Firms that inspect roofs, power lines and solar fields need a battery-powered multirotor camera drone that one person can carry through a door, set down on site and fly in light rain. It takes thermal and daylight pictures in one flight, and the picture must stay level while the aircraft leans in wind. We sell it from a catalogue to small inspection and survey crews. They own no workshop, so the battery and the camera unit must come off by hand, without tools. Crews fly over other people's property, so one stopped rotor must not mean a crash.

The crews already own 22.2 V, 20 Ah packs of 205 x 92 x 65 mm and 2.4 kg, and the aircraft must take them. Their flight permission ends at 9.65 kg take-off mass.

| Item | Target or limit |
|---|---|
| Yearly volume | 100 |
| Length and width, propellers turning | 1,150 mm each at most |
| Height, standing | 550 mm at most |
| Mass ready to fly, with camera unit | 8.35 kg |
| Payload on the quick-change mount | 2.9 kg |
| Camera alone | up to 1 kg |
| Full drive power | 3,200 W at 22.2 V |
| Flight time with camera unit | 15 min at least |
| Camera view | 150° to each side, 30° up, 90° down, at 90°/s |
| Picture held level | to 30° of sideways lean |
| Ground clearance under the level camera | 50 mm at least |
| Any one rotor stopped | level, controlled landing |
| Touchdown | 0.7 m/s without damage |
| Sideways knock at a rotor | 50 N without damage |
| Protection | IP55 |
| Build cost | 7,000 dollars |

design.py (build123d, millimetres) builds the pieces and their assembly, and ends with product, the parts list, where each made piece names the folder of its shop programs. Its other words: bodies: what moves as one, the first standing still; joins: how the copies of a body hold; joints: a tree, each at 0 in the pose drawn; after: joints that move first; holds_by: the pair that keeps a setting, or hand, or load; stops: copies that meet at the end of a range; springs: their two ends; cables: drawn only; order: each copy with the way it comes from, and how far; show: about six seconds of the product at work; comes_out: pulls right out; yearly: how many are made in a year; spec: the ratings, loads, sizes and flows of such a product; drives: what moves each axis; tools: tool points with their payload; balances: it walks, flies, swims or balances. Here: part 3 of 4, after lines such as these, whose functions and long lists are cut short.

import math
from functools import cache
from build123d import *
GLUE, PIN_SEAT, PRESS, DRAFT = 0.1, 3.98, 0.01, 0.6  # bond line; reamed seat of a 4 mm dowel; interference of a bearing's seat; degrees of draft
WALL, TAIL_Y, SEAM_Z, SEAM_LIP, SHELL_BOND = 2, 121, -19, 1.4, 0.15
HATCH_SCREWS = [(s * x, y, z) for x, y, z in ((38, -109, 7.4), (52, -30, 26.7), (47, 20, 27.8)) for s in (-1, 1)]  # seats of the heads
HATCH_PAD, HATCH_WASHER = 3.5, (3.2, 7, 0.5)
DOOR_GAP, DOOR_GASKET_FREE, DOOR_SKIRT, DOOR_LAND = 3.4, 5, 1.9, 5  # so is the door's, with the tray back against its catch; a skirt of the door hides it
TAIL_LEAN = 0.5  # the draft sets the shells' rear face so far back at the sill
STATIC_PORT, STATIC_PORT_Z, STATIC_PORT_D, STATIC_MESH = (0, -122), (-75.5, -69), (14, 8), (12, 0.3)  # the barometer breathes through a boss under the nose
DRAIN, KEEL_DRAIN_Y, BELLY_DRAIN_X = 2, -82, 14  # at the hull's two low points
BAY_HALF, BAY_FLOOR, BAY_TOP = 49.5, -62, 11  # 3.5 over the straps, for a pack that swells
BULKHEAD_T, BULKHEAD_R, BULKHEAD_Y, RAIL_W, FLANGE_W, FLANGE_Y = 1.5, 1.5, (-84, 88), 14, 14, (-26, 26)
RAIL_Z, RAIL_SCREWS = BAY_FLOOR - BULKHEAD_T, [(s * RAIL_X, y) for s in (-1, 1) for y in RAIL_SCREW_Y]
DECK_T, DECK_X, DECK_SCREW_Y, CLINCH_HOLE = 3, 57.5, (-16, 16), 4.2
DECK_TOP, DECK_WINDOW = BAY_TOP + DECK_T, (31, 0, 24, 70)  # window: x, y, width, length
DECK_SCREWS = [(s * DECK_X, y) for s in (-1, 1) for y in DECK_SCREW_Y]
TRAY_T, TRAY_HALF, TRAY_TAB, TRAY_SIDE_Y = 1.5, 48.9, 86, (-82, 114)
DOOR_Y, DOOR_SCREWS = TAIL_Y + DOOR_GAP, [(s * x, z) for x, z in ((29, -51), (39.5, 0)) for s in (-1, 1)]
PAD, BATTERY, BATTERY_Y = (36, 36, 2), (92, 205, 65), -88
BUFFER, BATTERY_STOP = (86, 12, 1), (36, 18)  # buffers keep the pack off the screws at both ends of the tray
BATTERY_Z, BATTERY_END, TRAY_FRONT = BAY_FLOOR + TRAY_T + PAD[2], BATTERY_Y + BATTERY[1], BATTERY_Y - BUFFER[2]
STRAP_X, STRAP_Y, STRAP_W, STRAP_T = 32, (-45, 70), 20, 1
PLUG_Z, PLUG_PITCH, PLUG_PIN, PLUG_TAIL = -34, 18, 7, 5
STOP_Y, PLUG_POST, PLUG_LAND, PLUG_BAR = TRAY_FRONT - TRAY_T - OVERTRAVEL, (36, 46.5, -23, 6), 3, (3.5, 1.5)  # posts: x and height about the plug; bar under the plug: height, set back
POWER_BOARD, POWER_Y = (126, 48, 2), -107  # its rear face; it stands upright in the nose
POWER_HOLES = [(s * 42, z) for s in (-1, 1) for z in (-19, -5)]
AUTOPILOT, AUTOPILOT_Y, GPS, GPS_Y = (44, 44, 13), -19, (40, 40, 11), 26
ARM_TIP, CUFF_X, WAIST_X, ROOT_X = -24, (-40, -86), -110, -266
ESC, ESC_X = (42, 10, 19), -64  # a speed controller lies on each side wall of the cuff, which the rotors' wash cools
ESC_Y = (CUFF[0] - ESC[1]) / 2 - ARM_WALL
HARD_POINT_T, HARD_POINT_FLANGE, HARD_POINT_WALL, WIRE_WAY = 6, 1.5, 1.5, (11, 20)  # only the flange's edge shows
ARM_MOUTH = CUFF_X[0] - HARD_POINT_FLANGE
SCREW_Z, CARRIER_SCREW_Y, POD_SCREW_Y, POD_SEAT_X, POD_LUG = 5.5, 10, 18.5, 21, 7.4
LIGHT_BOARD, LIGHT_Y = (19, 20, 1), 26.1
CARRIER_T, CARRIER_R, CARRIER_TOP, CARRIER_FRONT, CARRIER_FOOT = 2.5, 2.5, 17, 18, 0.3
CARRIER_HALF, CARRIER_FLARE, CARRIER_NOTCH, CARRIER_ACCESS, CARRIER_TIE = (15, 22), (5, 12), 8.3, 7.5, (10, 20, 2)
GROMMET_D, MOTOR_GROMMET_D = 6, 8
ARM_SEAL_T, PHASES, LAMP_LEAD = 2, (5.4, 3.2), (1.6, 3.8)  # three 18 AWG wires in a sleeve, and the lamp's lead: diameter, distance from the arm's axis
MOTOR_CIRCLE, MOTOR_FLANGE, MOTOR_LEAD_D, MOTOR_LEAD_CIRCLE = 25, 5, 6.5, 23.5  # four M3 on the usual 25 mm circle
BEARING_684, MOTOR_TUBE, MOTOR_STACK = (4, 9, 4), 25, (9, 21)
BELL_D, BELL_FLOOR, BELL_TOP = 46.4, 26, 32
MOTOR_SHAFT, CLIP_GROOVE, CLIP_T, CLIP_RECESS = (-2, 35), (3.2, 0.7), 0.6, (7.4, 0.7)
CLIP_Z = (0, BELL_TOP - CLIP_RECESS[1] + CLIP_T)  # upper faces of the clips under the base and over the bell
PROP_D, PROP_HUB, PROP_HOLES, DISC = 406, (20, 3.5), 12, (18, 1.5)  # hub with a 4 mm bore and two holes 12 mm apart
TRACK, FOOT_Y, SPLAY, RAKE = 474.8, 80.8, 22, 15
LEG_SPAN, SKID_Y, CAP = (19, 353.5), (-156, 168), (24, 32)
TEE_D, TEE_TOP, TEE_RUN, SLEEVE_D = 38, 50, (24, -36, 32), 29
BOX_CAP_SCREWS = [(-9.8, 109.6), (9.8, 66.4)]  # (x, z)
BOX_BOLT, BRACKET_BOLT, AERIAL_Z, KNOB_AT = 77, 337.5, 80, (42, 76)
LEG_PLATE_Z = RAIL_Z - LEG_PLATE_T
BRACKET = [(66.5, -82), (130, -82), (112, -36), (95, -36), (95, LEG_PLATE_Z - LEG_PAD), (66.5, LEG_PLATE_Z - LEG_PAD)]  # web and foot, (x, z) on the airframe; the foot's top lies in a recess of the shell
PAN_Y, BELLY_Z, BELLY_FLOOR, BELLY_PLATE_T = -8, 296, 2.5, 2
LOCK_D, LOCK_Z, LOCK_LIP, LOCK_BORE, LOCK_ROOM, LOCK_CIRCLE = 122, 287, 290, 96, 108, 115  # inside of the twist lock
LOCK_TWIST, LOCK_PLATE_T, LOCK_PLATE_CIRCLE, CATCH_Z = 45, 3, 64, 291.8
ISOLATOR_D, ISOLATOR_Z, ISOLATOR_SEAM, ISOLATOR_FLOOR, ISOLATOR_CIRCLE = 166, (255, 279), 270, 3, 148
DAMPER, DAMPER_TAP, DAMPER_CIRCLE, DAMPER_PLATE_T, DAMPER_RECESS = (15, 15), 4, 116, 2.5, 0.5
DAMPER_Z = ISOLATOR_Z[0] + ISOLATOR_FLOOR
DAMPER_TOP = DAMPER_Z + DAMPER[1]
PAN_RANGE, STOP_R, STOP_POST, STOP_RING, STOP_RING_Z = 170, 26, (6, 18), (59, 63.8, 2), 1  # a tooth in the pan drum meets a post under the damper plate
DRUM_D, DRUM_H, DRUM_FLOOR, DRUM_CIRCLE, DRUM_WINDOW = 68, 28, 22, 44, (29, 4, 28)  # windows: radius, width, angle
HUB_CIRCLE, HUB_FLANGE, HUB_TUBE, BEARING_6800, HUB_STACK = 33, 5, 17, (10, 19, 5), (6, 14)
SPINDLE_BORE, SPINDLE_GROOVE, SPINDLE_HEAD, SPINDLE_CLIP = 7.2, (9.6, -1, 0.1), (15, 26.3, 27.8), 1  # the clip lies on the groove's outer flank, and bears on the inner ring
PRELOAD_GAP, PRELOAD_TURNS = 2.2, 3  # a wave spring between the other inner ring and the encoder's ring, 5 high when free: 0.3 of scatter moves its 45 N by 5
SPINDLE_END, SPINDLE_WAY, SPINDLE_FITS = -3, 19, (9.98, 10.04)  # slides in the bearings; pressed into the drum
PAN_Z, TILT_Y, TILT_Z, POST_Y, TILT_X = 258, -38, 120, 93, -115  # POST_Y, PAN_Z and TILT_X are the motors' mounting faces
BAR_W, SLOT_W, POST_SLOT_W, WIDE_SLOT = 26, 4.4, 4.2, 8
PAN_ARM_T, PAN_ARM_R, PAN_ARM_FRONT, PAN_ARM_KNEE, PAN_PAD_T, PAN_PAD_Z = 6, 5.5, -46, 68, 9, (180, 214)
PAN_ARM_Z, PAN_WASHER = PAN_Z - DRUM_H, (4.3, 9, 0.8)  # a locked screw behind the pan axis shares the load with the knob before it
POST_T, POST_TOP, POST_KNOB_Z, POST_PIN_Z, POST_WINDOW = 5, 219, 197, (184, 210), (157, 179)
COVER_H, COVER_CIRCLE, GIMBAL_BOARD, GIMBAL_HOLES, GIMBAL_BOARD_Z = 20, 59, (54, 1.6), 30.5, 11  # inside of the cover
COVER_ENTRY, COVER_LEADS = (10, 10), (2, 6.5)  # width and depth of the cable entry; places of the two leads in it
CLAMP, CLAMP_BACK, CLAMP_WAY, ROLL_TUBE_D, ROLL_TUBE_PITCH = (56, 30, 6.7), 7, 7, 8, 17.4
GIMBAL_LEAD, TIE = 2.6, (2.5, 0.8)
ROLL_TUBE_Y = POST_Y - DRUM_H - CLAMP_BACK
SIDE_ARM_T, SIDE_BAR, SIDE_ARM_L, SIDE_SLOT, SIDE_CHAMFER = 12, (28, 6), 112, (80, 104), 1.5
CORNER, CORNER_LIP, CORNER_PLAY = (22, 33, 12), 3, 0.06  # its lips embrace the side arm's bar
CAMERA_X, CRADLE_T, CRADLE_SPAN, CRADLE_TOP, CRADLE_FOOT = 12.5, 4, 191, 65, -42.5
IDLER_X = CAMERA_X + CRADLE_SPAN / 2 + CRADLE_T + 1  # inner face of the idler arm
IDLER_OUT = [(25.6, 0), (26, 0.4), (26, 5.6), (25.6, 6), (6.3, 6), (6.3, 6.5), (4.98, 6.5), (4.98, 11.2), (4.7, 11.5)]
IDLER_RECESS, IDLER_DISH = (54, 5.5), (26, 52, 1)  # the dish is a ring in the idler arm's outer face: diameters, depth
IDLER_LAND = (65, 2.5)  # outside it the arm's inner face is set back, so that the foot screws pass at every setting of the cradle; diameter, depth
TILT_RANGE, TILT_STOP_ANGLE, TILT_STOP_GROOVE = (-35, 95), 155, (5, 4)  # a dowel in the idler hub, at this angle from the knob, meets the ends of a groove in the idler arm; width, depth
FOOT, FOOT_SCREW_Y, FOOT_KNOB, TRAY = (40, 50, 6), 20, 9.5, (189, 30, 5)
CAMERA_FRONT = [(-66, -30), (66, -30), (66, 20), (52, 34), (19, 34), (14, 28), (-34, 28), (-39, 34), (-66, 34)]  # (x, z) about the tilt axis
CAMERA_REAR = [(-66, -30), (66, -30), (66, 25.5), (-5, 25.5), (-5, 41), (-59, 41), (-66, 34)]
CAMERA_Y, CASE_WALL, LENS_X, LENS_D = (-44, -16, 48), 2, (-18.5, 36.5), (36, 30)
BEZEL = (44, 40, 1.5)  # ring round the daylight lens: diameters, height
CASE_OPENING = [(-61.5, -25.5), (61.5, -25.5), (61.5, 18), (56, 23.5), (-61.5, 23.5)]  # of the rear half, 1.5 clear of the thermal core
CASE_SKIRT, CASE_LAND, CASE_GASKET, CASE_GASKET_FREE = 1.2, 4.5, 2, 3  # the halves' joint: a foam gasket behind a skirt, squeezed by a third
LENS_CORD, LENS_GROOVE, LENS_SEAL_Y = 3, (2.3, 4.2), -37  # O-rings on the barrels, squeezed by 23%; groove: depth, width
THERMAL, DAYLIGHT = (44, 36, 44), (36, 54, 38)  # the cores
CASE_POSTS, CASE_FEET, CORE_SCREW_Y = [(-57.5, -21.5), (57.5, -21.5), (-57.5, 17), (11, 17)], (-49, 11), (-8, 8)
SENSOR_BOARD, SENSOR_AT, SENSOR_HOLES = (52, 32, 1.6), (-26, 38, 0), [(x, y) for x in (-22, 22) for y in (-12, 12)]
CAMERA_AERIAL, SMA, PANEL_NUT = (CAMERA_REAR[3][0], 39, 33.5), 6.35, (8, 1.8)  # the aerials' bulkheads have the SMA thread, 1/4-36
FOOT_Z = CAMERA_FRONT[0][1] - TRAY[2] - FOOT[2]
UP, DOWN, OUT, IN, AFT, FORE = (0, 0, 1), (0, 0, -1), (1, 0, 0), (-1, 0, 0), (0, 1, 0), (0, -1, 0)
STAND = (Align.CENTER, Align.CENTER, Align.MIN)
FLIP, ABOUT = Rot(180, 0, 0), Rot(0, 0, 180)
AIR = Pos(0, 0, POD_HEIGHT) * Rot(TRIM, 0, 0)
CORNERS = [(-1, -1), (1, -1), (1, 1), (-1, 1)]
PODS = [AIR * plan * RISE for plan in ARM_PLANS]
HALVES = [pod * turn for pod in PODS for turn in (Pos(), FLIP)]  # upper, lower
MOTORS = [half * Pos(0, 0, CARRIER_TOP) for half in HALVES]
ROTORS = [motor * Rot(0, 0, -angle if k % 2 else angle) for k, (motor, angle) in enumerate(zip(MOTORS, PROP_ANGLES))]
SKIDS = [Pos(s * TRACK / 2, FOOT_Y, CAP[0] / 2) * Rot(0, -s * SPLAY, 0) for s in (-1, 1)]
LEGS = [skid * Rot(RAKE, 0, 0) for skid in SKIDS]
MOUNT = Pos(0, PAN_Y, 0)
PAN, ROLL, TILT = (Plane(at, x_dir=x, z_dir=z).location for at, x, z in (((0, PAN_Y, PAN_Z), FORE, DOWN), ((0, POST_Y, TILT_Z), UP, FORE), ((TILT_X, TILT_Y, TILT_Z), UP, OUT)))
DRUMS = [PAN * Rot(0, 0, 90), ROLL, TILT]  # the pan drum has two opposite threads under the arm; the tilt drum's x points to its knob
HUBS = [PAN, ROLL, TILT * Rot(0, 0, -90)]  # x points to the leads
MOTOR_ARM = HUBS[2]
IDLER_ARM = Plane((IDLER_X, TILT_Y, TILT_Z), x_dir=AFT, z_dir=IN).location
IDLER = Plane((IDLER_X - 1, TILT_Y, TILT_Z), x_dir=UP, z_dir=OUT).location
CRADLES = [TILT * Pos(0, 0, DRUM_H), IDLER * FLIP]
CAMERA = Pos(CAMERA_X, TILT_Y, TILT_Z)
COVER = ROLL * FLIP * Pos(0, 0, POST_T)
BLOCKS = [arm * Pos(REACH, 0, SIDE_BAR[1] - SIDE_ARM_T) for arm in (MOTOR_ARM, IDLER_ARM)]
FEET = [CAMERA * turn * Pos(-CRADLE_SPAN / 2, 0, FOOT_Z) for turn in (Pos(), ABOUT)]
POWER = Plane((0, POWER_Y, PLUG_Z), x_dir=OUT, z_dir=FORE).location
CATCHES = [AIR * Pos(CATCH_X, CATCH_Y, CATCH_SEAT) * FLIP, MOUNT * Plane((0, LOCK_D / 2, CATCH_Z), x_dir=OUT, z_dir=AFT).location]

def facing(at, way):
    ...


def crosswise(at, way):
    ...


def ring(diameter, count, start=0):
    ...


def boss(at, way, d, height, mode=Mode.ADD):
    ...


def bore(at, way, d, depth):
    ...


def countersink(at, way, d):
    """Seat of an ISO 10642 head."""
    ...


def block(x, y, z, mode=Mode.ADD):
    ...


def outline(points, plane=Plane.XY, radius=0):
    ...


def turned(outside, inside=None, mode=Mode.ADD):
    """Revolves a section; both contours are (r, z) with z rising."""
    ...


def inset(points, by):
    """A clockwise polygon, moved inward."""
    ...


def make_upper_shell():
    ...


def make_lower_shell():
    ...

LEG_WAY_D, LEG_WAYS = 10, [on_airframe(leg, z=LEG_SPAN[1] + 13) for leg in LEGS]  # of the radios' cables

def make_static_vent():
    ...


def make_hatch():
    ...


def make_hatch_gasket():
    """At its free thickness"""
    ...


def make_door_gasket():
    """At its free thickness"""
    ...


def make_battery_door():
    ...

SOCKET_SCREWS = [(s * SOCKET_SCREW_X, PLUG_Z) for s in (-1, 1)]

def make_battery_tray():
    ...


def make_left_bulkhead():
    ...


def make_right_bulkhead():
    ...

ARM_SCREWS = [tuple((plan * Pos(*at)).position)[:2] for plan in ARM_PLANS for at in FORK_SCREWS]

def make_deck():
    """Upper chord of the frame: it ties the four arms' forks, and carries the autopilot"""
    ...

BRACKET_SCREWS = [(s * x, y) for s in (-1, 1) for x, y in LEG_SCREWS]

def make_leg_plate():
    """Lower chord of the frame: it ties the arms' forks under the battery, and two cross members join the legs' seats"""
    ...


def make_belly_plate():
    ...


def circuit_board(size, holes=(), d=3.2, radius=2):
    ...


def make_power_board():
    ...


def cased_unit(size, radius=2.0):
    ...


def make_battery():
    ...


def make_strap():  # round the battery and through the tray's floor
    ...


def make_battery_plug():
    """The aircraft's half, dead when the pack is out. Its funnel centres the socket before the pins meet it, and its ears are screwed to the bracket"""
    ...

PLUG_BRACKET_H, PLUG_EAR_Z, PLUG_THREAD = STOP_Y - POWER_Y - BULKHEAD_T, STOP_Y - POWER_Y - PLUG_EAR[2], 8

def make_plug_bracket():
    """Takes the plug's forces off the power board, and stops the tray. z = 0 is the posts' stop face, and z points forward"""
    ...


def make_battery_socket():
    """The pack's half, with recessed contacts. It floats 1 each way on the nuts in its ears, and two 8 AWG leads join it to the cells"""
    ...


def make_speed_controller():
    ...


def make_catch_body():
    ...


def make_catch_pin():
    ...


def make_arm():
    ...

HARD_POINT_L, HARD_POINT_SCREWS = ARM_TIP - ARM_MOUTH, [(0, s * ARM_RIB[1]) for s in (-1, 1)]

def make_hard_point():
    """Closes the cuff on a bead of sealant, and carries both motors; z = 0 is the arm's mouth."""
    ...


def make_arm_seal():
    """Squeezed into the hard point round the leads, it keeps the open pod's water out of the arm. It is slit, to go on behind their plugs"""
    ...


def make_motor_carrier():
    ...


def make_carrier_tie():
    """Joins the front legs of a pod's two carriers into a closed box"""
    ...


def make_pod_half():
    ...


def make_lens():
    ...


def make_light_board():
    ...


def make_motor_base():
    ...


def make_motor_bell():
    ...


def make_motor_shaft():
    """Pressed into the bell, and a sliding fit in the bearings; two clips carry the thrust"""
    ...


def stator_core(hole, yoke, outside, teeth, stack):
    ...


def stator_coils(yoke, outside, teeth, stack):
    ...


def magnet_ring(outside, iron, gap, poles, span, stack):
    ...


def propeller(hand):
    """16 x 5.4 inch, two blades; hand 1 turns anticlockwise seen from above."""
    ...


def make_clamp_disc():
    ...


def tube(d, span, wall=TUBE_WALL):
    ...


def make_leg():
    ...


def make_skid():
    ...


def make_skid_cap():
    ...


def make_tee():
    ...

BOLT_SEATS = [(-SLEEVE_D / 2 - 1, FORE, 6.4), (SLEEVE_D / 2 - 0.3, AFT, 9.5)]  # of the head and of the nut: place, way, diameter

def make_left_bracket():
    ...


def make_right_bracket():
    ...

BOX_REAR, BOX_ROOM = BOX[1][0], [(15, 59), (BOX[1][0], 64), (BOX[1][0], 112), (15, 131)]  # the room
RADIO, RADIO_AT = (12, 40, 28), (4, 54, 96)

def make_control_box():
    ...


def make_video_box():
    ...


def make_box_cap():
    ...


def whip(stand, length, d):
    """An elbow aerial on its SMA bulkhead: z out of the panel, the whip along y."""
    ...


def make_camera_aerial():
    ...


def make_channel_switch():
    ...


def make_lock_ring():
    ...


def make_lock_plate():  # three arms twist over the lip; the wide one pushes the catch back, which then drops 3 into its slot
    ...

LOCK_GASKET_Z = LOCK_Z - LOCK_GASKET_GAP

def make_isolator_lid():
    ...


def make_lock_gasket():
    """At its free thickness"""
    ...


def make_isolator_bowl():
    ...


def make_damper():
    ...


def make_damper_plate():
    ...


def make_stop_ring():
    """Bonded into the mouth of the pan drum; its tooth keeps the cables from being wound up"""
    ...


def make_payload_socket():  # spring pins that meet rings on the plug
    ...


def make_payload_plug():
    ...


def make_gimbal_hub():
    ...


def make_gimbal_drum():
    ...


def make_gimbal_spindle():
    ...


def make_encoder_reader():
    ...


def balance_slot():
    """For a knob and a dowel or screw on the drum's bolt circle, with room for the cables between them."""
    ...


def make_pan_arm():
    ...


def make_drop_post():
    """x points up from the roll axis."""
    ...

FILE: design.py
GIMBAL_BOARD_HOLES = [(sx * GIMBAL_HOLES / 2, sy * GIMBAL_HOLES / 2) for sx, sy in CORNERS]


def make_controller_cover():
    r, seat = DRUM_D / 2, GIMBAL_BOARD_Z + GIMBAL_BOARD[1]
    with BuildPart() as cover:
        turned([(r, 0), (r, COVER_H - 2), (r - 2, COVER_H)])
        bore((0, 0, 0), UP, DRUM_D - 3.2, COVER_H - 1.8)
        for x, y in ring(COVER_CIRCLE, 2, 90):
            boss((x, y, 0), UP, 7, COVER_H - 1)
            boss((x, y, COVER_H - 1.8), DOWN, 8.4, 3.7)  # wall round the screw's head
            bore((x, y, 0), UP, 3.4, COVER_H)
            bore((x, y, COVER_H - 4), UP, 6, 4)
        for x, y in GIMBAL_BOARD_HOLES:
            boss((x, y, seat), UP, 6.5, COVER_H - seat - 1)
            bore((x, y, seat), UP, 1.8, COVER_H - seat - 1.2)
        block((r - 4, r), (-COVER_ENTRY[0] / 2, COVER_ENTRY[0] / 2), (0, COVER_ENTRY[1]), Mode.SUBTRACT)
        block((-r, 4 - r), (-1.5, 1.5), (0, 1), Mode.SUBTRACT)  # drain
    return cover.part


def make_cover_seal():
    """Fills the cover's cable entry round the two leads, and is slit for them; x across, y away from the post"""
    width, height = COVER_ENTRY
    with BuildPart() as seal:
        with BuildSketch():
            Rectangle(width + 0.5, height + 0.3, align=(Align.CENTER, Align.MIN))
            for s in (-1, 1):
                with Locations((s * COVER_LEADS[0], COVER_LEADS[1])):
                    Circle(0.45 * GIMBAL_LEAD, mode=Mode.SUBTRACT)
                    Rectangle(0.2, height, align=(Align.CENTER, Align.MIN), mode=Mode.SUBTRACT)
        extrude(amount=ARM_SEAL_T)
    return seal.part


def make_gimbal_board():
    with BuildPart() as board:
        with BuildSketch():
            Circle(GIMBAL_BOARD[0] / 2 + 4)
            Rectangle(DRUM_D, GIMBAL_BOARD[0] - 4, mode=Mode.INTERSECT)
            with Locations(*GIMBAL_BOARD_HOLES):
                Circle(1.2, mode=Mode.SUBTRACT)
        extrude(amount=GIMBAL_BOARD[1])
    return board.part


def clamp_outline():
    with BuildSketch() as plan:
        RectangleRounded(*CLAMP[:2], 3)
    return plan.sketch


def make_tube_clamp():
    """One of two like halves; z = 0 is the tubes' plane."""
    length, _, thick = CLAMP
    with BuildPart() as clamp:
        extrude(Pos(0, 0, CLAMP_BACK) * clamp_outline(), thick, dir=DOWN)
        for s in (-1, 1):
            bore((-length / 2, s * ROLL_TUBE_PITCH / 2, 0), OUT, ROLL_TUBE_D, length)
            bore((s * DRUM_CIRCLE / 2, 0, 0), UP, 4.5, CLAMP_BACK)
        bore((0, 0, 0), UP, CLAMP_WAY, CLAMP_BACK)
    return clamp.part


ROLL_TUBE_X = (TILT_X - SIDE_ARM_T + SIDE_BAR[1] + 1, IDLER_X + SIDE_ARM_T - SIDE_BAR[1] - 1)


def make_roll_tube():
    with BuildPart() as rail:
        tube(ROLL_TUBE_D, (0, ROLL_TUBE_X[1] - ROLL_TUBE_X[0]))
    return rail.part


def corner_outline():
    with BuildSketch() as plan:
        with Locations((7 - CORNER[0] / 2, 0)):
            RectangleRounded(*CORNER[:2], 1.5)
    return plan.sketch


def make_corner_block():
    with BuildPart() as corner:
        extrude(corner_outline(), CORNER[2])
        extrude(corner_outline(), -CORNER_LIP)
        half = (SIDE_BAR[0] + CORNER_PLAY) / 2
        block((-CORNER[0], CORNER[0]), (-half, half), (-CORNER_LIP, 0), Mode.SUBTRACT)
        for y, d in ((0, 4), (ROLL_TUBE_PITCH / 2, ROLL_TUBE_D + GLUE), (-ROLL_TUBE_PITCH / 2, ROLL_TUBE_D + GLUE)):
            bore((0, y, 0), UP, d, CORNER[2])
    return corner.part


def side_arm_outline():
    with BuildSketch() as plan:
        Circle(DRUM_D / 2)
        Rectangle(SIDE_ARM_L, SIDE_BAR[0], align=(Align.MIN, Align.CENTER))
        fillet(plan.vertices().filter_by(lambda v: v.X > 10 and abs(v.Y) > 1), 6)
    return plan.sketch


SIDE_STEP, ARM_RIM, ARM_POCKET, ARM_GROOVE = 36, 31, 10.5, (70, 7)  # pockets on the inner side


def side_arm():
    """x points aft from the tilt axis; z = 0 is the inner face."""
    blank = extrude(side_arm_outline(), SIDE_ARM_T, dir=DOWN)
    chamfer(blank.edges().group_by(Axis.Z)[0], SIDE_CHAMFER)
    block((SIDE_STEP, SIDE_ARM_L), (-SIDE_BAR[0], SIDE_BAR[0]), (SIDE_BAR[1] - SIDE_ARM_T, 0), Mode.SUBTRACT)
    extrude(side_slot(), SIDE_ARM_T, dir=DOWN, mode=Mode.SUBTRACT)


def side_slot():
    with BuildSketch() as slot:
        with Locations((sum(SIDE_SLOT) / 2, 0)):
            SlotCenterToCenter(SIDE_SLOT[1] - SIDE_SLOT[0], SLOT_W)
    return slot.sketch


def motor_arm_pockets():
    with BuildSketch() as pockets:
        with BuildLine(mode=Mode.PRIVATE):
            arc = CenterArc((0, 0), ARM_RIM - 4.5, 25, 310)
        SlotArc(arc, 9)
        Circle(SPINDLE_WAY / 2)
        with Locations((ARM_GROOVE[0] / 2, 0)):
            SlotOverall(*ARM_GROOVE)
    return pockets.sketch


def make_motor_arm():
    with BuildPart() as arm:
        side_arm()
        extrude(motor_arm_pockets(), ARM_POCKET, dir=DOWN, mode=Mode.SUBTRACT)
        for x, y in ring(HUB_CIRCLE, 4, 45):
            bore((x, y, 0), DOWN, 3.4, SIDE_ARM_T)
            bore((x, y, -SIDE_ARM_T), UP, 6, 4)
    return arm.part


TILT_STOP_AT = ring(DRUM_CIRCLE, 1, TILT_STOP_ANGLE)[0]


def tilt_stop_groove():
    """The stop pin's way in the idler arm. The pin runs on past the centres of its ends by its play."""
    (low, high), play = TILT_RANGE, math.degrees((TILT_STOP_GROOVE[0] - 4) / DRUM_CIRCLE)
    with BuildSketch() as groove:
        with BuildLine(mode=Mode.PRIVATE):
            arc = CenterArc((0, 0), DRUM_CIRCLE / 2, 270 - TILT_STOP_ANGLE - high + play, high - low - 2 * play)
        SlotArc(arc, TILT_STOP_GROOVE[0])
    return groove.sketch


def make_idler_arm():
    with BuildPart() as arm:
        side_arm()
        add(Pos(0, 0, -IDLER_LAND[1]) * washer(IDLER_LAND[0], SIDE_ARM_L, IDLER_LAND[1]), mode=Mode.SUBTRACT)
        bore((0, 0, 0), DOWN, *IDLER_RECESS)
        extrude(tilt_stop_groove(), IDLER_RECESS[1] + TILT_STOP_GROOVE[1], dir=DOWN, mode=Mode.SUBTRACT)
        bore((0, 0, 0), DOWN, BEARING_6800[1] - PRESS, IDLER_RECESS[1] + BEARING_6800[2])
        bore((0, 0, 0), DOWN, 17, SIDE_ARM_T)
        add(Pos(0, 0, -SIDE_ARM_T) * washer(*IDLER_DISH), mode=Mode.SUBTRACT)
    return arm.part


def make_idler_hub():
    """Of steel, as the counterweight of the tilt motor."""
    with BuildPart() as hub:
        turned(IDLER_OUT)
        for (x, y), d in zip([*ring(DRUM_CIRCLE, 2), TILT_STOP_AT], (4, PIN_SEAT, PIN_SEAT)):  # M4, the guide pin and the stop pin
            bore((x, y, 0), UP, d, 7)
    return hub.part


def make_idler_cap():
    with BuildPart() as cap:
        turned([(8.4, -0.9), (8.4, 0), (9.5, 0), (9.5, 0.5), (8, 1.2)])
    return cap.part


def make_cradle_plate():
    """x points up from the tilt axis."""
    side = [(CRADLE_TOP, BAR_W / 2), (-18, BAR_W / 2), (-30, FOOT[1] / 2), (CRADLE_FOOT, FOOT[1] / 2)]
    with BuildPart() as plate:
        with BuildSketch():
            add(outline([*side, *((x, -y) for x, y in side[::-1])], radius=3))
            add(balance_slot(), mode=Mode.SUBTRACT)
            with Locations((CRADLE_TOP - 16, 0)):
                RectangleRounded(18, 10, 3, mode=Mode.SUBTRACT)
            with Locations(*((FOOT_Z + FOOT[2] / 2, s * FOOT_SCREW_Y) for s in (-1, 1))):
                Circle(1.7, mode=Mode.SUBTRACT)
        extrude(amount=CRADLE_T)
    return plate.part


FOOT_TAP, FOOT_DRILL = 9, 11.5


def make_tray_foot():
    side = [(0, FOOT[1] / 2), (16, FOOT[1] / 2), (FOOT[0], TRAY[1] / 2)]
    with BuildPart() as foot:
        with BuildSketch():
            add(outline([*side, *((x, -y) for x, y in side[::-1])], radius=1.5))
            with Locations((FOOT_KNOB, 0)):
                SlotOverall(26, SLOT_W, rotation=90, mode=Mode.SUBTRACT)
        extrude(amount=FOOT[2])
        for s in (-1, 1):
            bore((0, s * FOOT_SCREW_Y, FOOT[2] / 2), OUT, 3, FOOT_TAP)
            bore((0, s * FOOT_SCREW_Y, FOOT[2] / 2), OUT, 2.5, FOOT_DRILL)
    return foot.part


TRAY_TAPS = [(s * (CRADLE_SPAN / 2 - FOOT_KNOB), 0) for s in (-1, 1)]


def make_camera_tray():
    with BuildPart() as tray:
        with BuildSketch():
            RectangleRounded(*TRAY[:2], 3)
            with Locations(*TRAY_TAPS):
                Circle(2, mode=Mode.SUBTRACT)
            with Locations(*((x, 0) for x in CASE_FEET)):
                Circle(2.25, mode=Mode.SUBTRACT)
            with Locations((sum(CASE_FEET) / 2, 0), (46, 0)):
                SlotOverall(42, 16, mode=Mode.SUBTRACT)
        extrude(amount=TRAY[2])
        for x in CASE_FEET:
            countersink((x, 0, 0), UP, 4)
    return tray.part


def knob(length):
    with BuildPart() as screw:
        with BuildSketch(Plane.XY.offset(3.5)):
            Circle(10)
            with PolarLocations(11.5, 8):
                Circle(2.6, mode=Mode.SUBTRACT)
        extrude(amount=5)
        chamfer(screw.edges().group_by(Axis.Z)[-1], 0.6)
        turned([(1.6, -length), (2, 0.4 - length), (2, 0), (6, 0), (6, 4)])
    return screw.part


# ================================================================ camera
def case_section(points, y, depth=0.0):
    return outline(inset(points[::-1], depth), Plane.XZ.offset(-y), max(3.5 - depth, 1))


def make_camera_front():
    (front, joint, rear), (deep, wide), land = CAMERA_Y, LENS_GROOVE, CASE_GASKET + CASE_WALL
    with BuildPart() as case:
        extrude(case_section(CAMERA_FRONT, front), joint - front, dir=AFT)
        chamfer(case.edges().group_by(Axis.Y)[0], 0.8)
        for start, depth, length in ((front + 4, CASE_WALL, joint - land - front - 4), (joint - land, CASE_LAND, land), (joint - CASE_GASKET, CASE_SKIRT, CASE_GASKET)):
            extrude(case_section(CAMERA_FRONT, start, depth), length, dir=AFT, mode=Mode.SUBTRACT)
        with Locations(facing((LENS_X[1], front, 0), FORE)):
            Cone(BEZEL[0] / 2, BEZEL[1] / 2 + 1, BEZEL[2], align=STAND)
        for x, d, mouth, proud in zip(LENS_X, LENS_D, (46, BEZEL[1]), (0, BEZEL[2])):
            r, inner = d / 2 + 0.4, LENS_SEAL_Y + wide / 2 + CASE_WALL
            boss((x, inner, 0), FORE, d + 2 * deep + 3, inner - front - 3)  # collar of the O-ring
            dish = [(mouth / 2, front - proud), (r + 1, front + 2), (r, front + 2), (r, inner - 0.6), (r + 0.6, inner)]
            revolve(outline([(x, front - proud), *((x + at, y) for at, y in dish), (x, inner)]).faces(), Axis((x, 0, 0), AFT), mode=Mode.SUBTRACT)
            bore((x, LENS_SEAL_Y - wide / 2, 0), AFT, d + 2 * deep, wide)
        for x, z in CASE_POSTS:
            boss((x, front + 3, z), AFT, 6.5, rear - CASE_WALL - front - 3)
            bore((x, rear - CASE_WALL, z), FORE, 2.3, 10)
        bore((sum(LENS_X) / 2, front + 5.2, CAMERA_FRONT[0][1]), UP, DRAIN, CASE_WALL)
    return case.part


def make_case_gasket():
    """At its free thickness; z points forward"""
    with BuildPart() as gasket:
        with BuildSketch():
            for depth, mode in ((CASE_SKIRT + 0.2, Mode.ADD), (CASE_LAND - 0.1, Mode.SUBTRACT)):
                add(Plane.XZ.to_local_coords(case_section(CAMERA_FRONT, 0, depth)), mode=mode)
        extrude(amount=CASE_GASKET_FREE)
    return gasket.part


def make_camera_rear():
    _, joint, rear = CAMERA_Y
    floor = CAMERA_FRONT[0][1]
    with BuildPart() as case:
        extrude(case_section(CAMERA_REAR, joint), rear - joint, dir=AFT)
        extrude(case_section(CAMERA_FRONT, joint), CASE_WALL, dir=AFT)
        extrude(case_section(CAMERA_REAR, joint + CASE_WALL, CASE_WALL), rear - joint - 2 * CASE_WALL, dir=AFT, mode=Mode.SUBTRACT)
        extrude(outline(CASE_OPENING, Plane.XZ.offset(-joint), 1.5), CASE_WALL, dir=AFT, mode=Mode.SUBTRACT)
        # Seats of the cores, the board and the tray's screws
        for x, core in zip(LENS_X, (THERMAL, DAYLIGHT)):
            for y in CORE_SCREW_Y:
                boss((x, y, floor + 1), UP, 11, -core[2] / 2 - floor - 1)
                bore((x, y, floor), UP, 3.4, 12)
                countersink((x, y, floor), UP, 3)
        for x in CASE_FEET:
            boss((x, 0, floor + 1), UP, 10, 7)
            bore((x, 0, floor), UP, 5, 8)
        for x, z in SENSOR_HOLES:
            boss((SENSOR_AT[0] + x, SENSOR_AT[1], z), AFT, 5.5, rear - SENSOR_AT[1] - 1)
            bore((SENSOR_AT[0] + x, SENSOR_AT[1], z), AFT, 1.8, 7)
        for x, z in CASE_POSTS:
            bore((x, rear, z), FORE, 3.2, CASE_WALL)
        bore((CAMERA_FRONT[0][0], 0, 0), OUT, LEG_WAY_D, CASE_WALL)
        bore(CAMERA_AERIAL, IN, 6.8, CASE_WALL)
        bore((-30, joint + CASE_WALL + 1.2, floor), UP, DRAIN, CASE_WALL)
    return case.part


def camera_core(size, lens):
    """A core with two M3 holes in its underside; lens: its barrel's section, z forward."""
    with BuildPart() as barrel_:
        turned(lens)
    with BuildPart() as core:
        block((-size[0] / 2, size[0] / 2), (-22, size[1] - 22), (-size[2] / 2, size[2] / 2))
        chamfer(core.edges().filter_by(Axis.Y), 2)
        add(facing((0, 0, 0), FORE) * barrel_.part)
        bore((0, -lens[-1][1], 0), AFT, 2 * lens[-1][0] - 3, 3)
        for y in CORE_SCREW_Y:
            bore((0, y, -size[2] / 2), UP, 3, 6)
    return core.part


THERMAL_LENS = [(LENS_D[0] / 2, 21), (LENS_D[0] / 2, 42.5), (17.5, 43)]
DAYLIGHT_LENS = [(LENS_D[1] / 2, 21), (LENS_D[1] / 2, 52), (14, 53), (14, 56), (15, 57), (15, 64), (14, 65), (11.5, 65), (11.5, 67)]


def lens_glass(lens):
    r = lens[-1][0] - 1.5
    with BuildPart() as glass:
        turned([(r, 0), (r, 1), (0.6 * r, 2), (0.2 * r, 2.4)])
    return glass.part


def make_sensor_board():
    return circuit_board(SENSOR_BOARD, SENSOR_HOLES, 2.4)


# ================================================================ standard parts
def screw(standard, d, length):
    head = {"ISO4762": {2.5: (4.5, 2.5), 3: (5.5, 3), 4: (7, 4)}, "ISO7380": {3: (5.7, 1.65), 4: (7.6, 2.2)}, "ISO10642": {3: (6.72, 1.86), 4: (8.96, 2.48)}, "TAPPING": {2.2: (4.2, 1.8), 2.9: (5.5, 2.4)}}
    r, h = head[standard][d][0] / 2, head[standard][d][1]
    tip = [(0.1 * d, -length), (d / 2, 0.8 * d - length)] if standard == "TAPPING" else [(0.38 * d, -length), (d / 2, 0.12 * d - length)]
    top = {"ISO4762": [(d / 2, 0), (r, 0), (r, 0.9 * h), (r - 0.1 * h, h)], "ISO10642": [(d / 2, -h), (r, 0)]}.get(standard, [(d / 2, 0), (r, 0), (r, 0.2 * h), (0.8 * r, 0.65 * h), (0.45 * r, h)])
    with BuildPart() as part:
        turned(tip + top)
        with BuildSketch(Plane.XY.offset(top[-1][1])):
            RegularPolygon(d * (0.4 if standard == "ISO4762" else 0.32), 6, major_radius=False)
        extrude(amount=-0.6 * h, mode=Mode.SUBTRACT)
    return part.part


def washer(hole, outside, thick):
    with BuildPart() as part:
        tube(outside, (0, thick), (outside - hole) / 2)
    return part.part


def raceway(bearing, play):
    """Where the inner ring meets the row of balls, which is drawn as part of the outer ring"""
    d, outside, width = bearing
    r, depth = (d + 0.32 * (outside - d)) / 2 + play, 0.05 * (outside - d)
    return [(r, 0.3), (r, width / 2 - 2 * depth), (r - depth, width / 2 - depth), (r - depth, width / 2 + depth), (r, width / 2 + 2 * depth), (r, width - 0.3)]


def inner_ring(bearing):
    (d, _, width), race = bearing, raceway(bearing, 0)
    with BuildPart() as part:
        turned([(race[0][0], 0), *race[1:-1], (race[0][0], width)], [(d / 2, 0), (d / 2, width)])
    return part.part


def outer_ring(bearing):
    d, outside, width = bearing
    face = (outside - 0.32 * (outside - d)) / 2
    with BuildPart() as part:
        turned([(outside / 2, 0), (outside / 2, width)], [(face, 0), (face, 0.3), *raceway(bearing, 0.05), (face, width - 0.3), (face, width)])
    return part.part


def circlip(groove, outside, thick, gap):
    with BuildPart() as part:
        tube(outside, (0, thick), (outside - groove) / 2)
        block((0, outside), (-gap / 2, gap / 2), (0, thick), Mode.SUBTRACT)
    return part.part


def threaded_insert(d, length):
    with BuildPart() as part:
        tube(d + 1, (-length, 0), 0.5)
    return part.part


def cable_bush(hole, way, length):
    r = hole / 2
    with BuildPart() as bush:
        turned([(r + 1, -0.8), (r + 1, 0), (1.04 * r, 0), (1.04 * r, length - 0.5), (r - 0.2, length)], [(way / 2 + 0.6, -0.8), (way / 2, 0.4), (way / 2, length)])
    return bush.part


def cable_tie(section):
    """Drawn tight round a section; its head is left off"""
    with BuildPart() as tie:
        with BuildSketch():
            add(offset(section, TIE[1], mode=Mode.PRIVATE))
            add(section, mode=Mode.SUBTRACT)
        extrude(amount=TIE[0] / 2, both=True)
    return tie.part


def make_arm_tie():
    half, low = BAR_W / 2, -PAN_ARM_T - GIMBAL_LEAD - 0.3
    return cable_tie(outline([(-half, 0), (half, 0), (half, -PAN_ARM_T), (7, low), (-7, low), (-half, -PAN_ARM_T)]))


def make_tube_tie():
    with BuildSketch() as section:
        SlotCenterToCenter(GIMBAL_LEAD + 0.6, ROLL_TUBE_D)
    return cable_tie(section.sketch)


def make_wave_washer():
    """Turns of 0.3 strip with three waves each, crest to crest, drawn 0.1 into the bearing and into the encoder's ring"""
    thick, lap = 0.3, 0.04
    rise = (PRELOAD_GAP + 0.2 - lap) / PRELOAD_TURNS
    sections = []
    for angle in range(0, 121, 15):
        with BuildSketch(Plane.XZ.rotated((0, 0, angle))) as section:
            with Locations((5.95, (rise + lap + (rise + lap - thick) * math.cos(math.radians(3 * angle))) / 2 - 0.1)):
                Rectangle(1.5, thick)
        sections.append(section.sketch)
    with BuildPart() as wave:
        loft(sections, ruled=True)
    with BuildPart() as spring:
        for k in range(PRELOAD_TURNS):
            with Locations((0, 0, k * rise)):
                with PolarLocations(0, 3, 60 * k):
                    add(wave.part)
    return spring.part


def o_ring(inside, cord):
    with BuildPart() as seal:
        Torus((inside + cord) / 2, cord / 2)
    return seal.part


def panel_nut(d):
    with BuildPart() as nut:
        with BuildSketch():
            RegularPolygon(PANEL_NUT[0] / 2, 6, major_radius=False)
            Circle(d / 2, mode=Mode.SUBTRACT)
        extrude(amount=PANEL_NUT[1])
    return nut.part


def make_clinch_nut():
    with BuildPart() as nut:
        turned([(CLINCH_HOLE / 2, -0.9), (CLINCH_HOLE / 2, 0), (3.15, 0), (3.15, 1.5)], [(1.5, -0.9), (1.5, 1.5)])
    return nut.part


def make_lock_nut():
    with BuildPart() as nut:
        with BuildSketch():
            RegularPolygon(2.75, 6, major_radius=False)
        extrude(amount=2.4)
        turned([(2.6, 2.4), (2.2, 4)])
        Hole(1.5)
    return nut.part


def make_dowel():
    with BuildPart() as pin:
        turned([(1.6, 0), (2, 0.4), (2, 9.6), (1.6, 10)])
    return pin.part


def copies(piece, frames, places=(Pos(),)):
    """The piece at each place in each frame."""
    return [frame * place * piece for frame in frames for place in places]


def spots(points, z, turn=Pos()):
    return [Pos(x, y, z) * turn for x, y in points]


if __name__ == "__main__":
    sides = (-1, 1)
    lens, hub_screws = make_lens(), ring(HUB_CIRCLE, 4, 45)
    lens_places, prop_z = [Pos(), ABOUT], BELL_TOP + PROP_HUB[1] / 2
    motor_bearings, hub_bearings = [Pos(), Pos(0, 0, MOTOR_TUBE - BEARING_684[2])], [Pos(), Pos(0, 0, HUB_TUBE - BEARING_6800[2])]
    light_places = [turn * Plane((0, LIGHT_Y, 0), x_dir=OUT, z_dir=AFT).location for turn in lens_places]
    right_pods, left_pods = [PODS[0], PODS[3]], [PODS[1], PODS[2]]
    aerial_place = Plane((0, BOX_REAR + 2, AERIAL_Z), x_dir=IN, z_dir=AFT).location
    pan_face, pan_screw = PAN * Pos(0, 0, DRUM_H + PAN_ARM_T), Pos(-DRUM_CIRCLE / 2, 0, 0)
    sensor_place = CAMERA * Plane(SENSOR_AT, x_dir=OUT, z_dir=FORE).location
    idler_bearing = IDLER_ARM * Pos(0, 0, -IDLER_RECESS[1] - BEARING_6800[2])
    buffer_places = [crosswise((0, BATTERY_Y, PLUG_Z), FORE), *(crosswise((0, BATTERY_END, z), AFT) for _, z in DOOR_SCREWS[::2])]
    aerial_places = [*(leg * aerial_place for leg in LEGS), CAMERA * facing(CAMERA_AERIAL, OUT)]
    switch_place = LEGS[0] * facing((SLEEVE_D / 2 - 0.3, *KNOB_AT), OUT)
    behind_panel, plug_bracket = Pos(0, 0, -WALL) * FLIP, AIR * crosswise((0, STOP_Y, PLUG_Z), FORE)
    arm_mouth, pod_front = (Plane.YZ.offset(x).location for x in (ARM_MOUTH, CARRIER_FRONT))
    assembly = Compound(children=[
        AIR * make_lower_shell(),  # Lower shell-1
        AIR * make_upper_shell(),  # Upper shell-1
        AIR * Pos(*STATIC_PORT, STATIC_PORT_Z[1]) * make_static_vent(),  # Static vent-1
        AIR * make_hatch(),  # Hatch-1
        AIR * make_hatch_gasket(),  # Hatch gasket-1
        *copies(threaded_insert(3, 4), [AIR], [Pos(x, y, z - HATCH_PAD) for x, y, z in HATCH_SCREWS]),  # Hatch insert
        *copies(washer(*HATCH_WASHER), [AIR], [Pos(seat) for seat in HATCH_SCREWS]),  # Hatch washer
        *copies(screw("ISO7380", 3, 8), [AIR], [Pos(x, y, z + HATCH_WASHER[2]) for x, y, z in HATCH_SCREWS]),  # Hatch screw
        AIR * crosswise((0, TAIL_Y - TAIL_LEAN + DOOR_GASKET_FREE, 0), FORE) * make_door_gasket(),  # Door gasket-1
        AIR * make_right_bulkhead(),  # Right bulkhead-1
        AIR * make_left_bulkhead(),  # Left bulkhead-1
        *copies(threaded_insert(3, 4), [AIR], spots(RAIL_SCREWS, RAIL_Z - 0.5)),  # Rail insert
        *copies(screw("ISO10642", 3, 6), [AIR], spots(RAIL_SCREWS, BAY_FLOOR)),  # Rail screw
        *copies(make_clinch_nut(), [AIR], spots(DECK_SCREWS, BAY_TOP - BULKHEAD_T, FLIP)),  # Deck nut
        *copies(make_speed_controller(), HALVES, [Pos(ESC_X, ESC_Y, 0)]),  # Speed controller
        AIR * Pos(0, 0, BAY_TOP) * make_deck(),  # Deck-1
        *copies(screw("ISO7380", 3, 8), [AIR], spots(DECK_SCREWS, DECK_TOP)),  # Deck screw
        *copies(cased_unit(PAD), [AIR], spots([(0, AUTOPILOT_Y), (0, GPS_Y)], DECK_TOP) + spots([(0, -60), (0, 66)], BAY_FLOOR + TRAY_T)),  # Damping pad
        AIR * Pos(0, AUTOPILOT_Y, DECK_TOP + PAD[2]) * cased_unit(AUTOPILOT, 4),  # Flight controller-1
        AIR * Pos(0, GPS_Y, DECK_TOP + PAD[2]) * cased_unit(GPS, 10),  # GPS receiver-1
        AIR * POWER * make_power_board(),  # Power board-1
        AIR * POWER * FLIP * make_battery_plug(),  # Battery plug-1
        plug_bracket * make_plug_bracket(),  # Plug bracket-1
        *copies(screw("ISO10642", 3, 6), [plug_bracket], [Pos(x, 0, PLUG_EAR_Z - PLUG_LAND) * FLIP for x, _ in SOCKET_SCREWS]),  # Plug screw
        *copies(screw("ISO4762", 3, 10), [AIR * POWER], spots(POWER_HOLES, POWER_BOARD[2])),  # Power board screw
        AIR * make_battery_tray(),  # Battery tray-1
        AIR * make_battery_door(),  # Battery door-1
        *copies(screw("TAPPING", 2.9, 9.5), [AIR], [facing((x, DOOR_Y - TRAY_T, z), FORE) for x, z in DOOR_SCREWS]),  # Door screw
        AIR * crosswise((0, DOOR_Y - TRAY_T, PLUG_Z), FORE) * cased_unit((*BATTERY_STOP, DOOR_Y - TRAY_T - BATTERY_END)),  # Battery stop-1
        *copies(cased_unit(BUFFER), [AIR], buffer_places),  # Battery buffer
        AIR * Pos(0, BATTERY_Y, BATTERY_Z) * make_battery(),  # Battery-1
        AIR * crosswise((0, TRAY_FRONT - TRAY_T, PLUG_Z), FORE) * make_battery_socket(),  # Battery socket-1
        *copies(screw("ISO10642", 3, 8), [AIR], [facing((x, TRAY_FRONT, z), AFT) for x, z in SOCKET_SCREWS]),  # Socket screw
        *copies(make_strap(), [AIR], [Pos(0, y, 0) for y in STRAP_Y]),  # Battery strap
        CATCHES[0] * threaded_insert(6, 6),  # Catch insert-1
        *copies(make_catch_body(), CATCHES),  # Catch body
        *copies(make_catch_pin(), CATCHES),  # Catch pin
        *copies(make_arm(), PODS),  # Arm
        *copies(screw("ISO10642", 4, 10), [AIR], spots(ARM_SCREWS, DECK_TOP)),  # Upper arm screw
        *copies(screw("ISO10642", 4, 16), [AIR], spots(ARM_SCREWS, LEG_PLATE_Z, FLIP)),  # Lower arm screw
        *copies(make_hard_point(), PODS, [arm_mouth]),  # Hard point
        *copies(screw("ISO10642", 3, 25), [pod * arm_mouth for pod in PODS], spots(HARD_POINT_SCREWS, HARD_POINT_L)),  # Hard point screw
        *copies(make_arm_seal(), PODS, [Plane.YZ.offset(ARM_TIP - HARD_POINT_T + 1).location]),  # Arm seal
        *copies(make_motor_carrier(), HALVES),  # Motor carrier

        *copies(cable_bush(MOTOR_GROMMET_D, 6, 2.4), MOTORS, [Pos(-MOTOR_LEAD_CIRCLE / 2, 0, -CARRIER_T)]),  # Grommet
        *copies(screw("ISO10642", 3, 10), HALVES, [facing((ARM_TIP + CARRIER_T, s * CARRIER_SCREW_Y, SCREW_Z), OUT) for s in sides]),  # Carrier screw
        *copies(make_carrier_tie(), PODS, [pod_front]),  # Carrier tie
        *copies(screw("ISO7380", 3, 6), HALVES, [pod_front * Pos(0, SCREW_Z, CARRIER_TIE[2])]),  # Tie screw
        *copies(make_pod_half(), HALVES),  # Pod half
        *copies(screw("ISO4762", 2.5, 6), HALVES, [facing((POD_SEAT_X, s * POD_SCREW_Y, SCREW_Z), OUT) for s in sides]),  # Pod screw
        *copies(lens, [pod * turn for pod in right_pods for turn in (Pos(), FLIP)], lens_places),  # Green lens
        *copies(lens, [pod * turn for pod in left_pods for turn in (Pos(), FLIP)], lens_places),  # Blue lens
        *copies(make_light_board(), PODS, light_places),  # Light board
        *copies(make_motor_base(), MOTORS),  # Motor base
        *copies(screw("ISO7380", 3, 8), MOTORS, spots(ring(MOTOR_CIRCLE, 4, 45), -CARRIER_T, FLIP)),  # Motor screw
        *copies(outer_ring(BEARING_684), MOTORS, motor_bearings),  # Motor bearing outer
        *copies(inner_ring(BEARING_684), MOTORS, motor_bearings),  # Motor bearing inner
        *copies(stator_core(13.04, 22, 40, 18, MOTOR_STACK), MOTORS),  # Motor stator
        *copies(stator_coils(22, 40, 18, MOTOR_STACK), MOTORS),  # Motor winding
        *copies(magnet_ring(BELL_D, 44.06, 40.6, 22, (7.5, 24.5), MOTOR_STACK), ROTORS),  # Motor magnets
        *copies(make_motor_bell(), ROTORS),  # Motor bell
        *copies(make_motor_shaft(), ROTORS),  # Motor shaft
        *copies(washer(4.05, 6, BELL_FLOOR - MOTOR_TUBE), ROTORS, [Pos(0, 0, MOTOR_TUBE)]),  # Motor shim
        *copies(circlip(CLIP_GROOVE[0], 7, CLIP_T, 2.7), ROTORS, [Pos(0, 0, z - CLIP_T) for z in CLIP_Z]),  # Motor clip
        *copies(propeller(1), ROTORS[::2], [Pos(0, 0, prop_z)]),  # Upper propeller
        *copies(propeller(-1), ROTORS[1::2], [Pos(0, 0, prop_z) * FLIP]),  # Lower propeller
        *copies(make_clamp_disc(), ROTORS, [Pos(0, 0, BELL_TOP + PROP_HUB[1])]),  # Clamp disc
        *copies(screw("ISO7380", 3, 10), ROTORS, spots(ring(PROP_HOLES, 2), BELL_TOP + PROP_HUB[1] + DISC[1])),  # Propeller screw
        AIR * make_right_bracket(),  # Right bracket-1
        AIR * make_left_bracket(),  # Left bracket-1
        AIR * Pos(0, 0, LEG_PLATE_Z) * make_leg_plate(),  # Leg plate-1
        *copies(cable_bush(LEG_WAY_D, 2.7, 2.4), [AIR], spots(LEG_WAYS, BRACKET[3][1])),  # Leg bush
        *copies(screw("ISO10642", 4, 18), [AIR], spots(BRACKET_SCREWS, BRACKET[0][1], FLIP)),  # Bracket screw
        *copies(make_leg(), LEGS),  # Leg
        *copies(screw("ISO7380", 3, 35), LEGS, [facing((0, -SLEEVE_D / 2 + 0.4, BOX_BOLT), FORE), facing((0, BOLT_SEATS[0][0], BRACKET_BOLT), FORE)]),  # Leg bolt
        *copies(make_lock_nut(), LEGS, [facing((0, BOX_ROOM[0][0], BOX_BOLT), AFT), facing((0, BOLT_SEATS[1][0], BRACKET_BOLT), AFT)]),  # Leg nut
        LEGS[0] * make_control_box(),  # Control box-1
        LEGS[1] * make_video_box(),  # Video box-1
        *copies(make_box_cap(), LEGS),  # Box cap
        *copies(screw("TAPPING", 2.2, 6.5), LEGS, [facing((x, BOX_REAR + 2, z), AFT) for x, z in BOX_CAP_SCREWS]),  # Box screw
        LEGS[0] * Pos(RADIO_AT) * Pos(0, 0, -RADIO[2] / 2) * cased_unit(RADIO, 1),  # Control radio-1
        LEGS[1] * Pos(RADIO_AT) * Pos(0, 0, -RADIO[2] / 2) * cased_unit(RADIO, 1),  # Video transmitter-1
        aerial_places[0] * whip(33, 100, 11),  # Control aerial-1
        aerial_places[1] * whip(33, 165, 11),  # Video aerial-1
        *copies(panel_nut(SMA), aerial_places, [behind_panel]),  # Aerial nut
        switch_place * make_channel_switch(),  # Channel switch-1
        switch_place * behind_panel * panel_nut(6),  # Switch nut-1
        *copies(make_tee(), SKIDS),  # Tee
        *copies(make_skid(), SKIDS, [facing((0, SKID_Y[0] - FOOT_Y, 0), AFT)]),  # Skid
        *copies(make_skid_cap(), SKIDS, [facing((0, SKID_Y[0] - FOOT_Y - 2, 0), AFT), facing((0, SKID_Y[1] - FOOT_Y + 2, 0), FORE)]),  # Skid cap
        MOUNT * Pos(0, 0, BELLY_Z + BELLY_FLOOR) * make_belly_plate(),  # Belly plate-1
        MOUNT * make_lock_ring(),  # Lock ring-1
        *copies(screw("ISO7380", 3, 12), [MOUNT], spots(ring(LOCK_CIRCLE, 6), BELLY_Z + BELLY_FLOOR + BELLY_PLATE_T)),  # Lock ring screw
        MOUNT * Pos(0, 0, BELLY_Z) * make_payload_socket(),  # Payload socket-1
        MOUNT * Pos(0, 0, LOCK_LIP) * make_payload_plug(),  # Payload plug-1
        MOUNT * Pos(0, 0, LOCK_LIP) * make_lock_plate(),  # Lock plate-1
        *copies(screw("ISO7380", 3, 6), [MOUNT], spots(ring(LOCK_PLATE_CIRCLE, 6), LOCK_LIP - 3, FLIP)),  # Lock plate screw
        MOUNT * make_isolator_lid(),  # Isolator lid-1
        MOUNT * Pos(0, 0, LOCK_GASKET_Z) * make_lock_gasket(),  # Lock gasket-1
        MOUNT * make_isolator_bowl(),  # Isolator bowl-1
        *copies(screw("TAPPING", 2.9, 13), [MOUNT], spots(ring(ISOLATOR_CIRCLE, 6, 30), ISOLATOR_Z[0] + 1.5, FLIP)),  # Isolator screw
        *copies(make_damper(), [MOUNT], spots(ring(DAMPER_CIRCLE, 6), DAMPER_Z)),  # Damper
        *copies(screw("ISO7380", 4, 6), [MOUNT], spots(ring(DAMPER_CIRCLE, 6), ISOLATOR_Z[0] + DAMPER_RECESS, FLIP) + spots(ring(DAMPER_CIRCLE, 6), DAMPER_TOP + DAMPER_PLATE_T)),  # Damper screw
        MOUNT * Pos(0, 0, DAMPER_TOP) * make_damper_plate(),  # Damper plate-1
        *copies(washer(3.2, 6, DAMPER_TOP - PAN_Z), [MOUNT], spots(hub_screws, PAN_Z)),  # Pan spacer
        *copies(screw("ISO4762", 3, 22), [MOUNT], spots(hub_screws, DAMPER_TOP + DAMPER_PLATE_T)),  # Pan motor screw
        MOUNT * Pos(STOP_R, 0, DAMPER_TOP) * FLIP * washer(3, *STOP_POST),  # Stop post-1
        MOUNT * Pos(STOP_R, 0, DAMPER_TOP + DAMPER_PLATE_T) * screw("ISO4762", 3, 12),  # Stop screw-1
        MOUNT * Pos(0, 0, PAN_Z - STOP_RING_Z - STOP_RING[2]) * make_stop_ring(),  # Stop ring-1
        *copies(make_gimbal_hub(), HUBS),  # Gimbal hub
        *copies(outer_ring(BEARING_6800), HUBS, hub_bearings),  # Gimbal bearing outer
        *copies(inner_ring(BEARING_6800), HUBS, hub_bearings),  # Gimbal bearing inner
        *copies(stator_core(26.04, 41, 58, 24, HUB_STACK), HUBS),  # Gimbal stator
        *copies(stator_coils(41, 58, 24, HUB_STACK), HUBS),  # Gimbal winding
        *copies(make_encoder_reader(), HUBS, [Pos(0, 0, HUB_TUBE)]),  # Encoder reader
        *copies(washer(10.04, 15, DRUM_FLOOR - HUB_TUBE - PRELOAD_GAP), DRUMS, [Pos(0, 0, HUB_TUBE + PRELOAD_GAP)]),  # Encoder ring
        *copies(magnet_ring(63.94, 62, 58.8, 28, (5, 15), HUB_STACK), DRUMS),  # Gimbal magnets
        *copies(make_gimbal_drum(), DRUMS),  # Gimbal drum
        *copies(make_gimbal_spindle(), DRUMS),  # Gimbal spindle
        *copies(make_wave_washer(), DRUMS, [Pos(0, 0, HUB_TUBE)]),  # Wave washer
        *copies(circlip(SPINDLE_GROOVE[0], 13.2, SPINDLE_CLIP, 2.4), DRUMS, [Pos(0, 0, SPINDLE_GROOVE[1])]),  # Spindle clip
        Pos(0, PAN_Y, PAN_ARM_Z) * Plane.YZ.location * make_pan_arm(),  # Pan arm-1
        pan_face * pan_screw * washer(*PAN_WASHER),  # Pan washer-1
        pan_face * pan_screw * Pos(0, 0, PAN_WASHER[2]) * screw("ISO4762", 4, 12),  # Pan screw-1
        crosswise((0, 48, PAN_ARM_Z), FORE) * make_arm_tie(),  # Arm tie-1
        ROLL * Pos(0, 0, -POST_T) * make_drop_post(),  # Drop post-1
        ROLL * Pos(HUB_CIRCLE / 2, 0, -POST_T) * cable_bush(GROMMET_D, 4.6, 2.4),  # Post grommet-1
        *copies(screw("ISO4762", 3, 10), [ROLL], spots(hub_screws, -POST_T, FLIP)),  # Roll motor screw
        COVER * make_controller_cover(),  # Controller cover-1
        COVER * Plane.YZ.offset(DRUM_D / 2 - ARM_SEAL_T - 0.2).location * make_cover_seal(),  # Cover seal-1
        COVER * Pos(0, 0, GIMBAL_BOARD_Z + GIMBAL_BOARD[1]) * FLIP * make_gimbal_board(),  # Gimbal board-1
        *copies(screw("TAPPING", 2.2, 6.5), [COVER], spots(GIMBAL_BOARD_HOLES, GIMBAL_BOARD_Z, FLIP)),  # Gimbal board screw
        *copies(screw("ISO4762", 3, 20), [COVER], spots(ring(COVER_CIRCLE, 2, 90), COVER_H - 4)),  # Cover screw
        *copies(make_tube_clamp(), [Plane((0, ROLL_TUBE_Y, TILT_Z), x_dir=OUT, z_dir=AFT).location], [Pos(), FLIP]),  # Tube clamp
        *copies(screw("ISO4762", 4, 20), [ROLL], spots(ring(DRUM_CIRCLE, 2, 90), DRUM_H + 2 * CLAMP_BACK)),  # Clamp screw
        facing((0, ROLL_TUBE_Y - CLAMP_BACK, TILT_Z), AFT) * cable_bush(CLAMP_WAY, 5.7, 13.5),  # Clamp bush-1
        *copies(make_roll_tube(), [facing((ROLL_TUBE_X[0], ROLL_TUBE_Y, TILT_Z + s * ROLL_TUBE_PITCH / 2), OUT) for s in sides]),  # Roll tube
        Plane.YZ.location * Pos(ROLL_TUBE_Y - GIMBAL_LEAD / 2 - 0.3, TILT_Z + ROLL_TUBE_PITCH / 2, -70) * make_tube_tie(),  # Tube tie-1
        *copies(make_corner_block(), BLOCKS),  # Corner block
        MOTOR_ARM * make_motor_arm(),  # Motor arm-1
        *copies(screw("ISO4762", 3, 12), [MOTOR_ARM], spots(hub_screws, 4 - SIDE_ARM_T, FLIP)),  # Tilt motor screw
        IDLER_ARM * make_idler_arm(),  # Idler arm-1
        idler_bearing * outer_ring(BEARING_6800),  # Idler bearing outer-1
        idler_bearing * inner_ring(BEARING_6800),  # Idler bearing inner-1
        IDLER_ARM * Pos(0, 0, -SIDE_ARM_T) * FLIP * make_idler_cap(),  # Idler cap-1
        IDLER * make_idler_hub(),  # Idler hub-1
        IDLER * Pos(TILT_STOP_AT) * make_dowel(),  # Stop pin-1
        *copies(make_cradle_plate(), CRADLES),  # Cradle plate
        *copies(make_dowel(), [*(c * Pos(-DRUM_CIRCLE / 2, 0, -6) for c in CRADLES), *(facing((0, POST_Y - 6, z), AFT) for z in POST_PIN_Z)]),  # Guide pin
        *copies(knob(10), [*(c * Pos(DRUM_CIRCLE / 2, 0, CRADLE_T) for c in CRADLES), facing((0, POST_Y + POST_T, POST_KNOB_Z), AFT)]),  # Short knob
        *copies(knob(12), [pan_face * Pos(DRUM_CIRCLE / 2, 0, 0), *(b * Pos(0, 0, -SIDE_BAR[1]) * FLIP for b in BLOCKS), *(f * Pos(FOOT_KNOB, 0, 0) * FLIP for f in FEET)]),  # Long knob
        *copies(make_tray_foot(), FEET),  # Tray foot
        *copies(screw("ISO4762", 3, 12), FEET, [facing((-CRADLE_T, s * FOOT_SCREW_Y, FOOT[2] / 2), IN) for s in sides]),  # Foot screw
        CAMERA * Pos(0, 0, FOOT_Z + FOOT[2]) * make_camera_tray(),  # Camera tray-1
        *copies(screw("ISO10642", 4, 12), [CAMERA], [Pos(x, 0, FOOT_Z + FOOT[2]) * FLIP for x in CASE_FEET]),  # Camera screw
        *copies(threaded_insert(4, 6), [CAMERA], [Pos(x, 0, CAMERA_FRONT[0][1]) * FLIP for x in CASE_FEET]),  # Camera insert
        CAMERA * make_camera_rear(),  # Camera rear-1
        CAMERA * facing((CAMERA_FRONT[0][0], 0, 0), OUT) * cable_bush(LEG_WAY_D, 2.4, 2.4),  # Camera bush-1
        CAMERA * make_camera_front(),  # Camera front-1
        CAMERA * crosswise((0, CAMERA_Y[1], 0), FORE) * make_case_gasket(),  # Case gasket-1
        CAMERA * facing((LENS_X[0], LENS_SEAL_Y, 0), FORE) * o_ring(LENS_D[0], LENS_CORD),  # Thermal seal-1
        CAMERA * facing((LENS_X[1], LENS_SEAL_Y, 0), FORE) * o_ring(LENS_D[1], LENS_CORD),  # Daylight seal-1
        *copies(screw("TAPPING", 2.9, 9.5), [CAMERA], [facing((x, CAMERA_Y[2], z), AFT) for x, z in CASE_POSTS]),  # Case screw
        CAMERA * Pos(LENS_X[0], 0, 0) * camera_core(THERMAL, THERMAL_LENS),  # Thermal core-1
        CAMERA * Pos(LENS_X[1], 0, 0) * camera_core(DAYLIGHT, DAYLIGHT_LENS),  # Daylight core-1
        CAMERA * facing((LENS_X[0], 3 - THERMAL_LENS[-1][1], 0), FORE) * lens_glass(THERMAL_LENS),  # Thermal lens-1
        CAMERA * facing((LENS_X[1], 3 - DAYLIGHT_LENS[-1][1], 0), FORE) * lens_glass(DAYLIGHT_LENS),  # Daylight lens-1
        *copies(screw("ISO10642", 3, 12), [CAMERA], [Pos(LENS_X[0], y, CAMERA_FRONT[0][1]) * FLIP for y in CORE_SCREW_Y]),  # Thermal screw
        *copies(screw("ISO10642", 3, 16), [CAMERA], [Pos(LENS_X[1], y, CAMERA_FRONT[0][1]) * FLIP for y in CORE_SCREW_Y]),  # Daylight screw
        sensor_place * make_sensor_board(),  # Sensor board-1
        *copies(screw("TAPPING", 2.2, 6.5), [sensor_place], spots(SENSOR_HOLES, SENSOR_BOARD[2])),  # Sensor board screw
        aerial_places[2] * make_camera_aerial(),  # Camera aerial-1
    ])


# ================================================================ product
def spot(frame, point=(0, 0, 0)):
    return [round(v, 3) for v in (frame * Pos(point)).position]


def way(frame, direction=UP):
    return [round(v, 6) for v in ((frame * Pos(direction)).position - frame.position).normalized()]


def named(piece, *numbers):
    return [f"{piece}-{n}" for n in numbers]


def nth(piece, k, each):
    """The copies of a piece that belong to the k-th unit."""
    return named(piece, *range(each * (k - 1) + 1, each * k + 1))


def made(material, finish, *names):
    return {name: {"folder": name.lower().replace(" ", "_"), "material": material, "finish": finish} for name in names}


def bought(what, finish, material, grams, **more):
    return {"bought": what, "finish": finish, "material": material, "grams": grams, **more}


def thread(d, pitch, start, end, male=False):
    return {"male": male, "d": d, "pitch": pitch, "from": list(start), "to": list(end)}


CARBON, BLACK, BRIGHT, GREY = "#202124 paint", "#1d1d1f plastic", "aluminium", "#6c6d70 plastic"
ANODISED, ALLOY, SHEET = "#2a2a2d anodised", "aluminium 6061-T6", "aluminium 5052-H32"
ROTOR_MOTOR = "frameless brushless outrunner motor 4012, 340 KV, 22.2 V, 400 W"
GIMBAL_MOTOR = "frameless brushless gimbal motor 5808, 12 V, 12 ohm, 0.6 N m at 1 A"
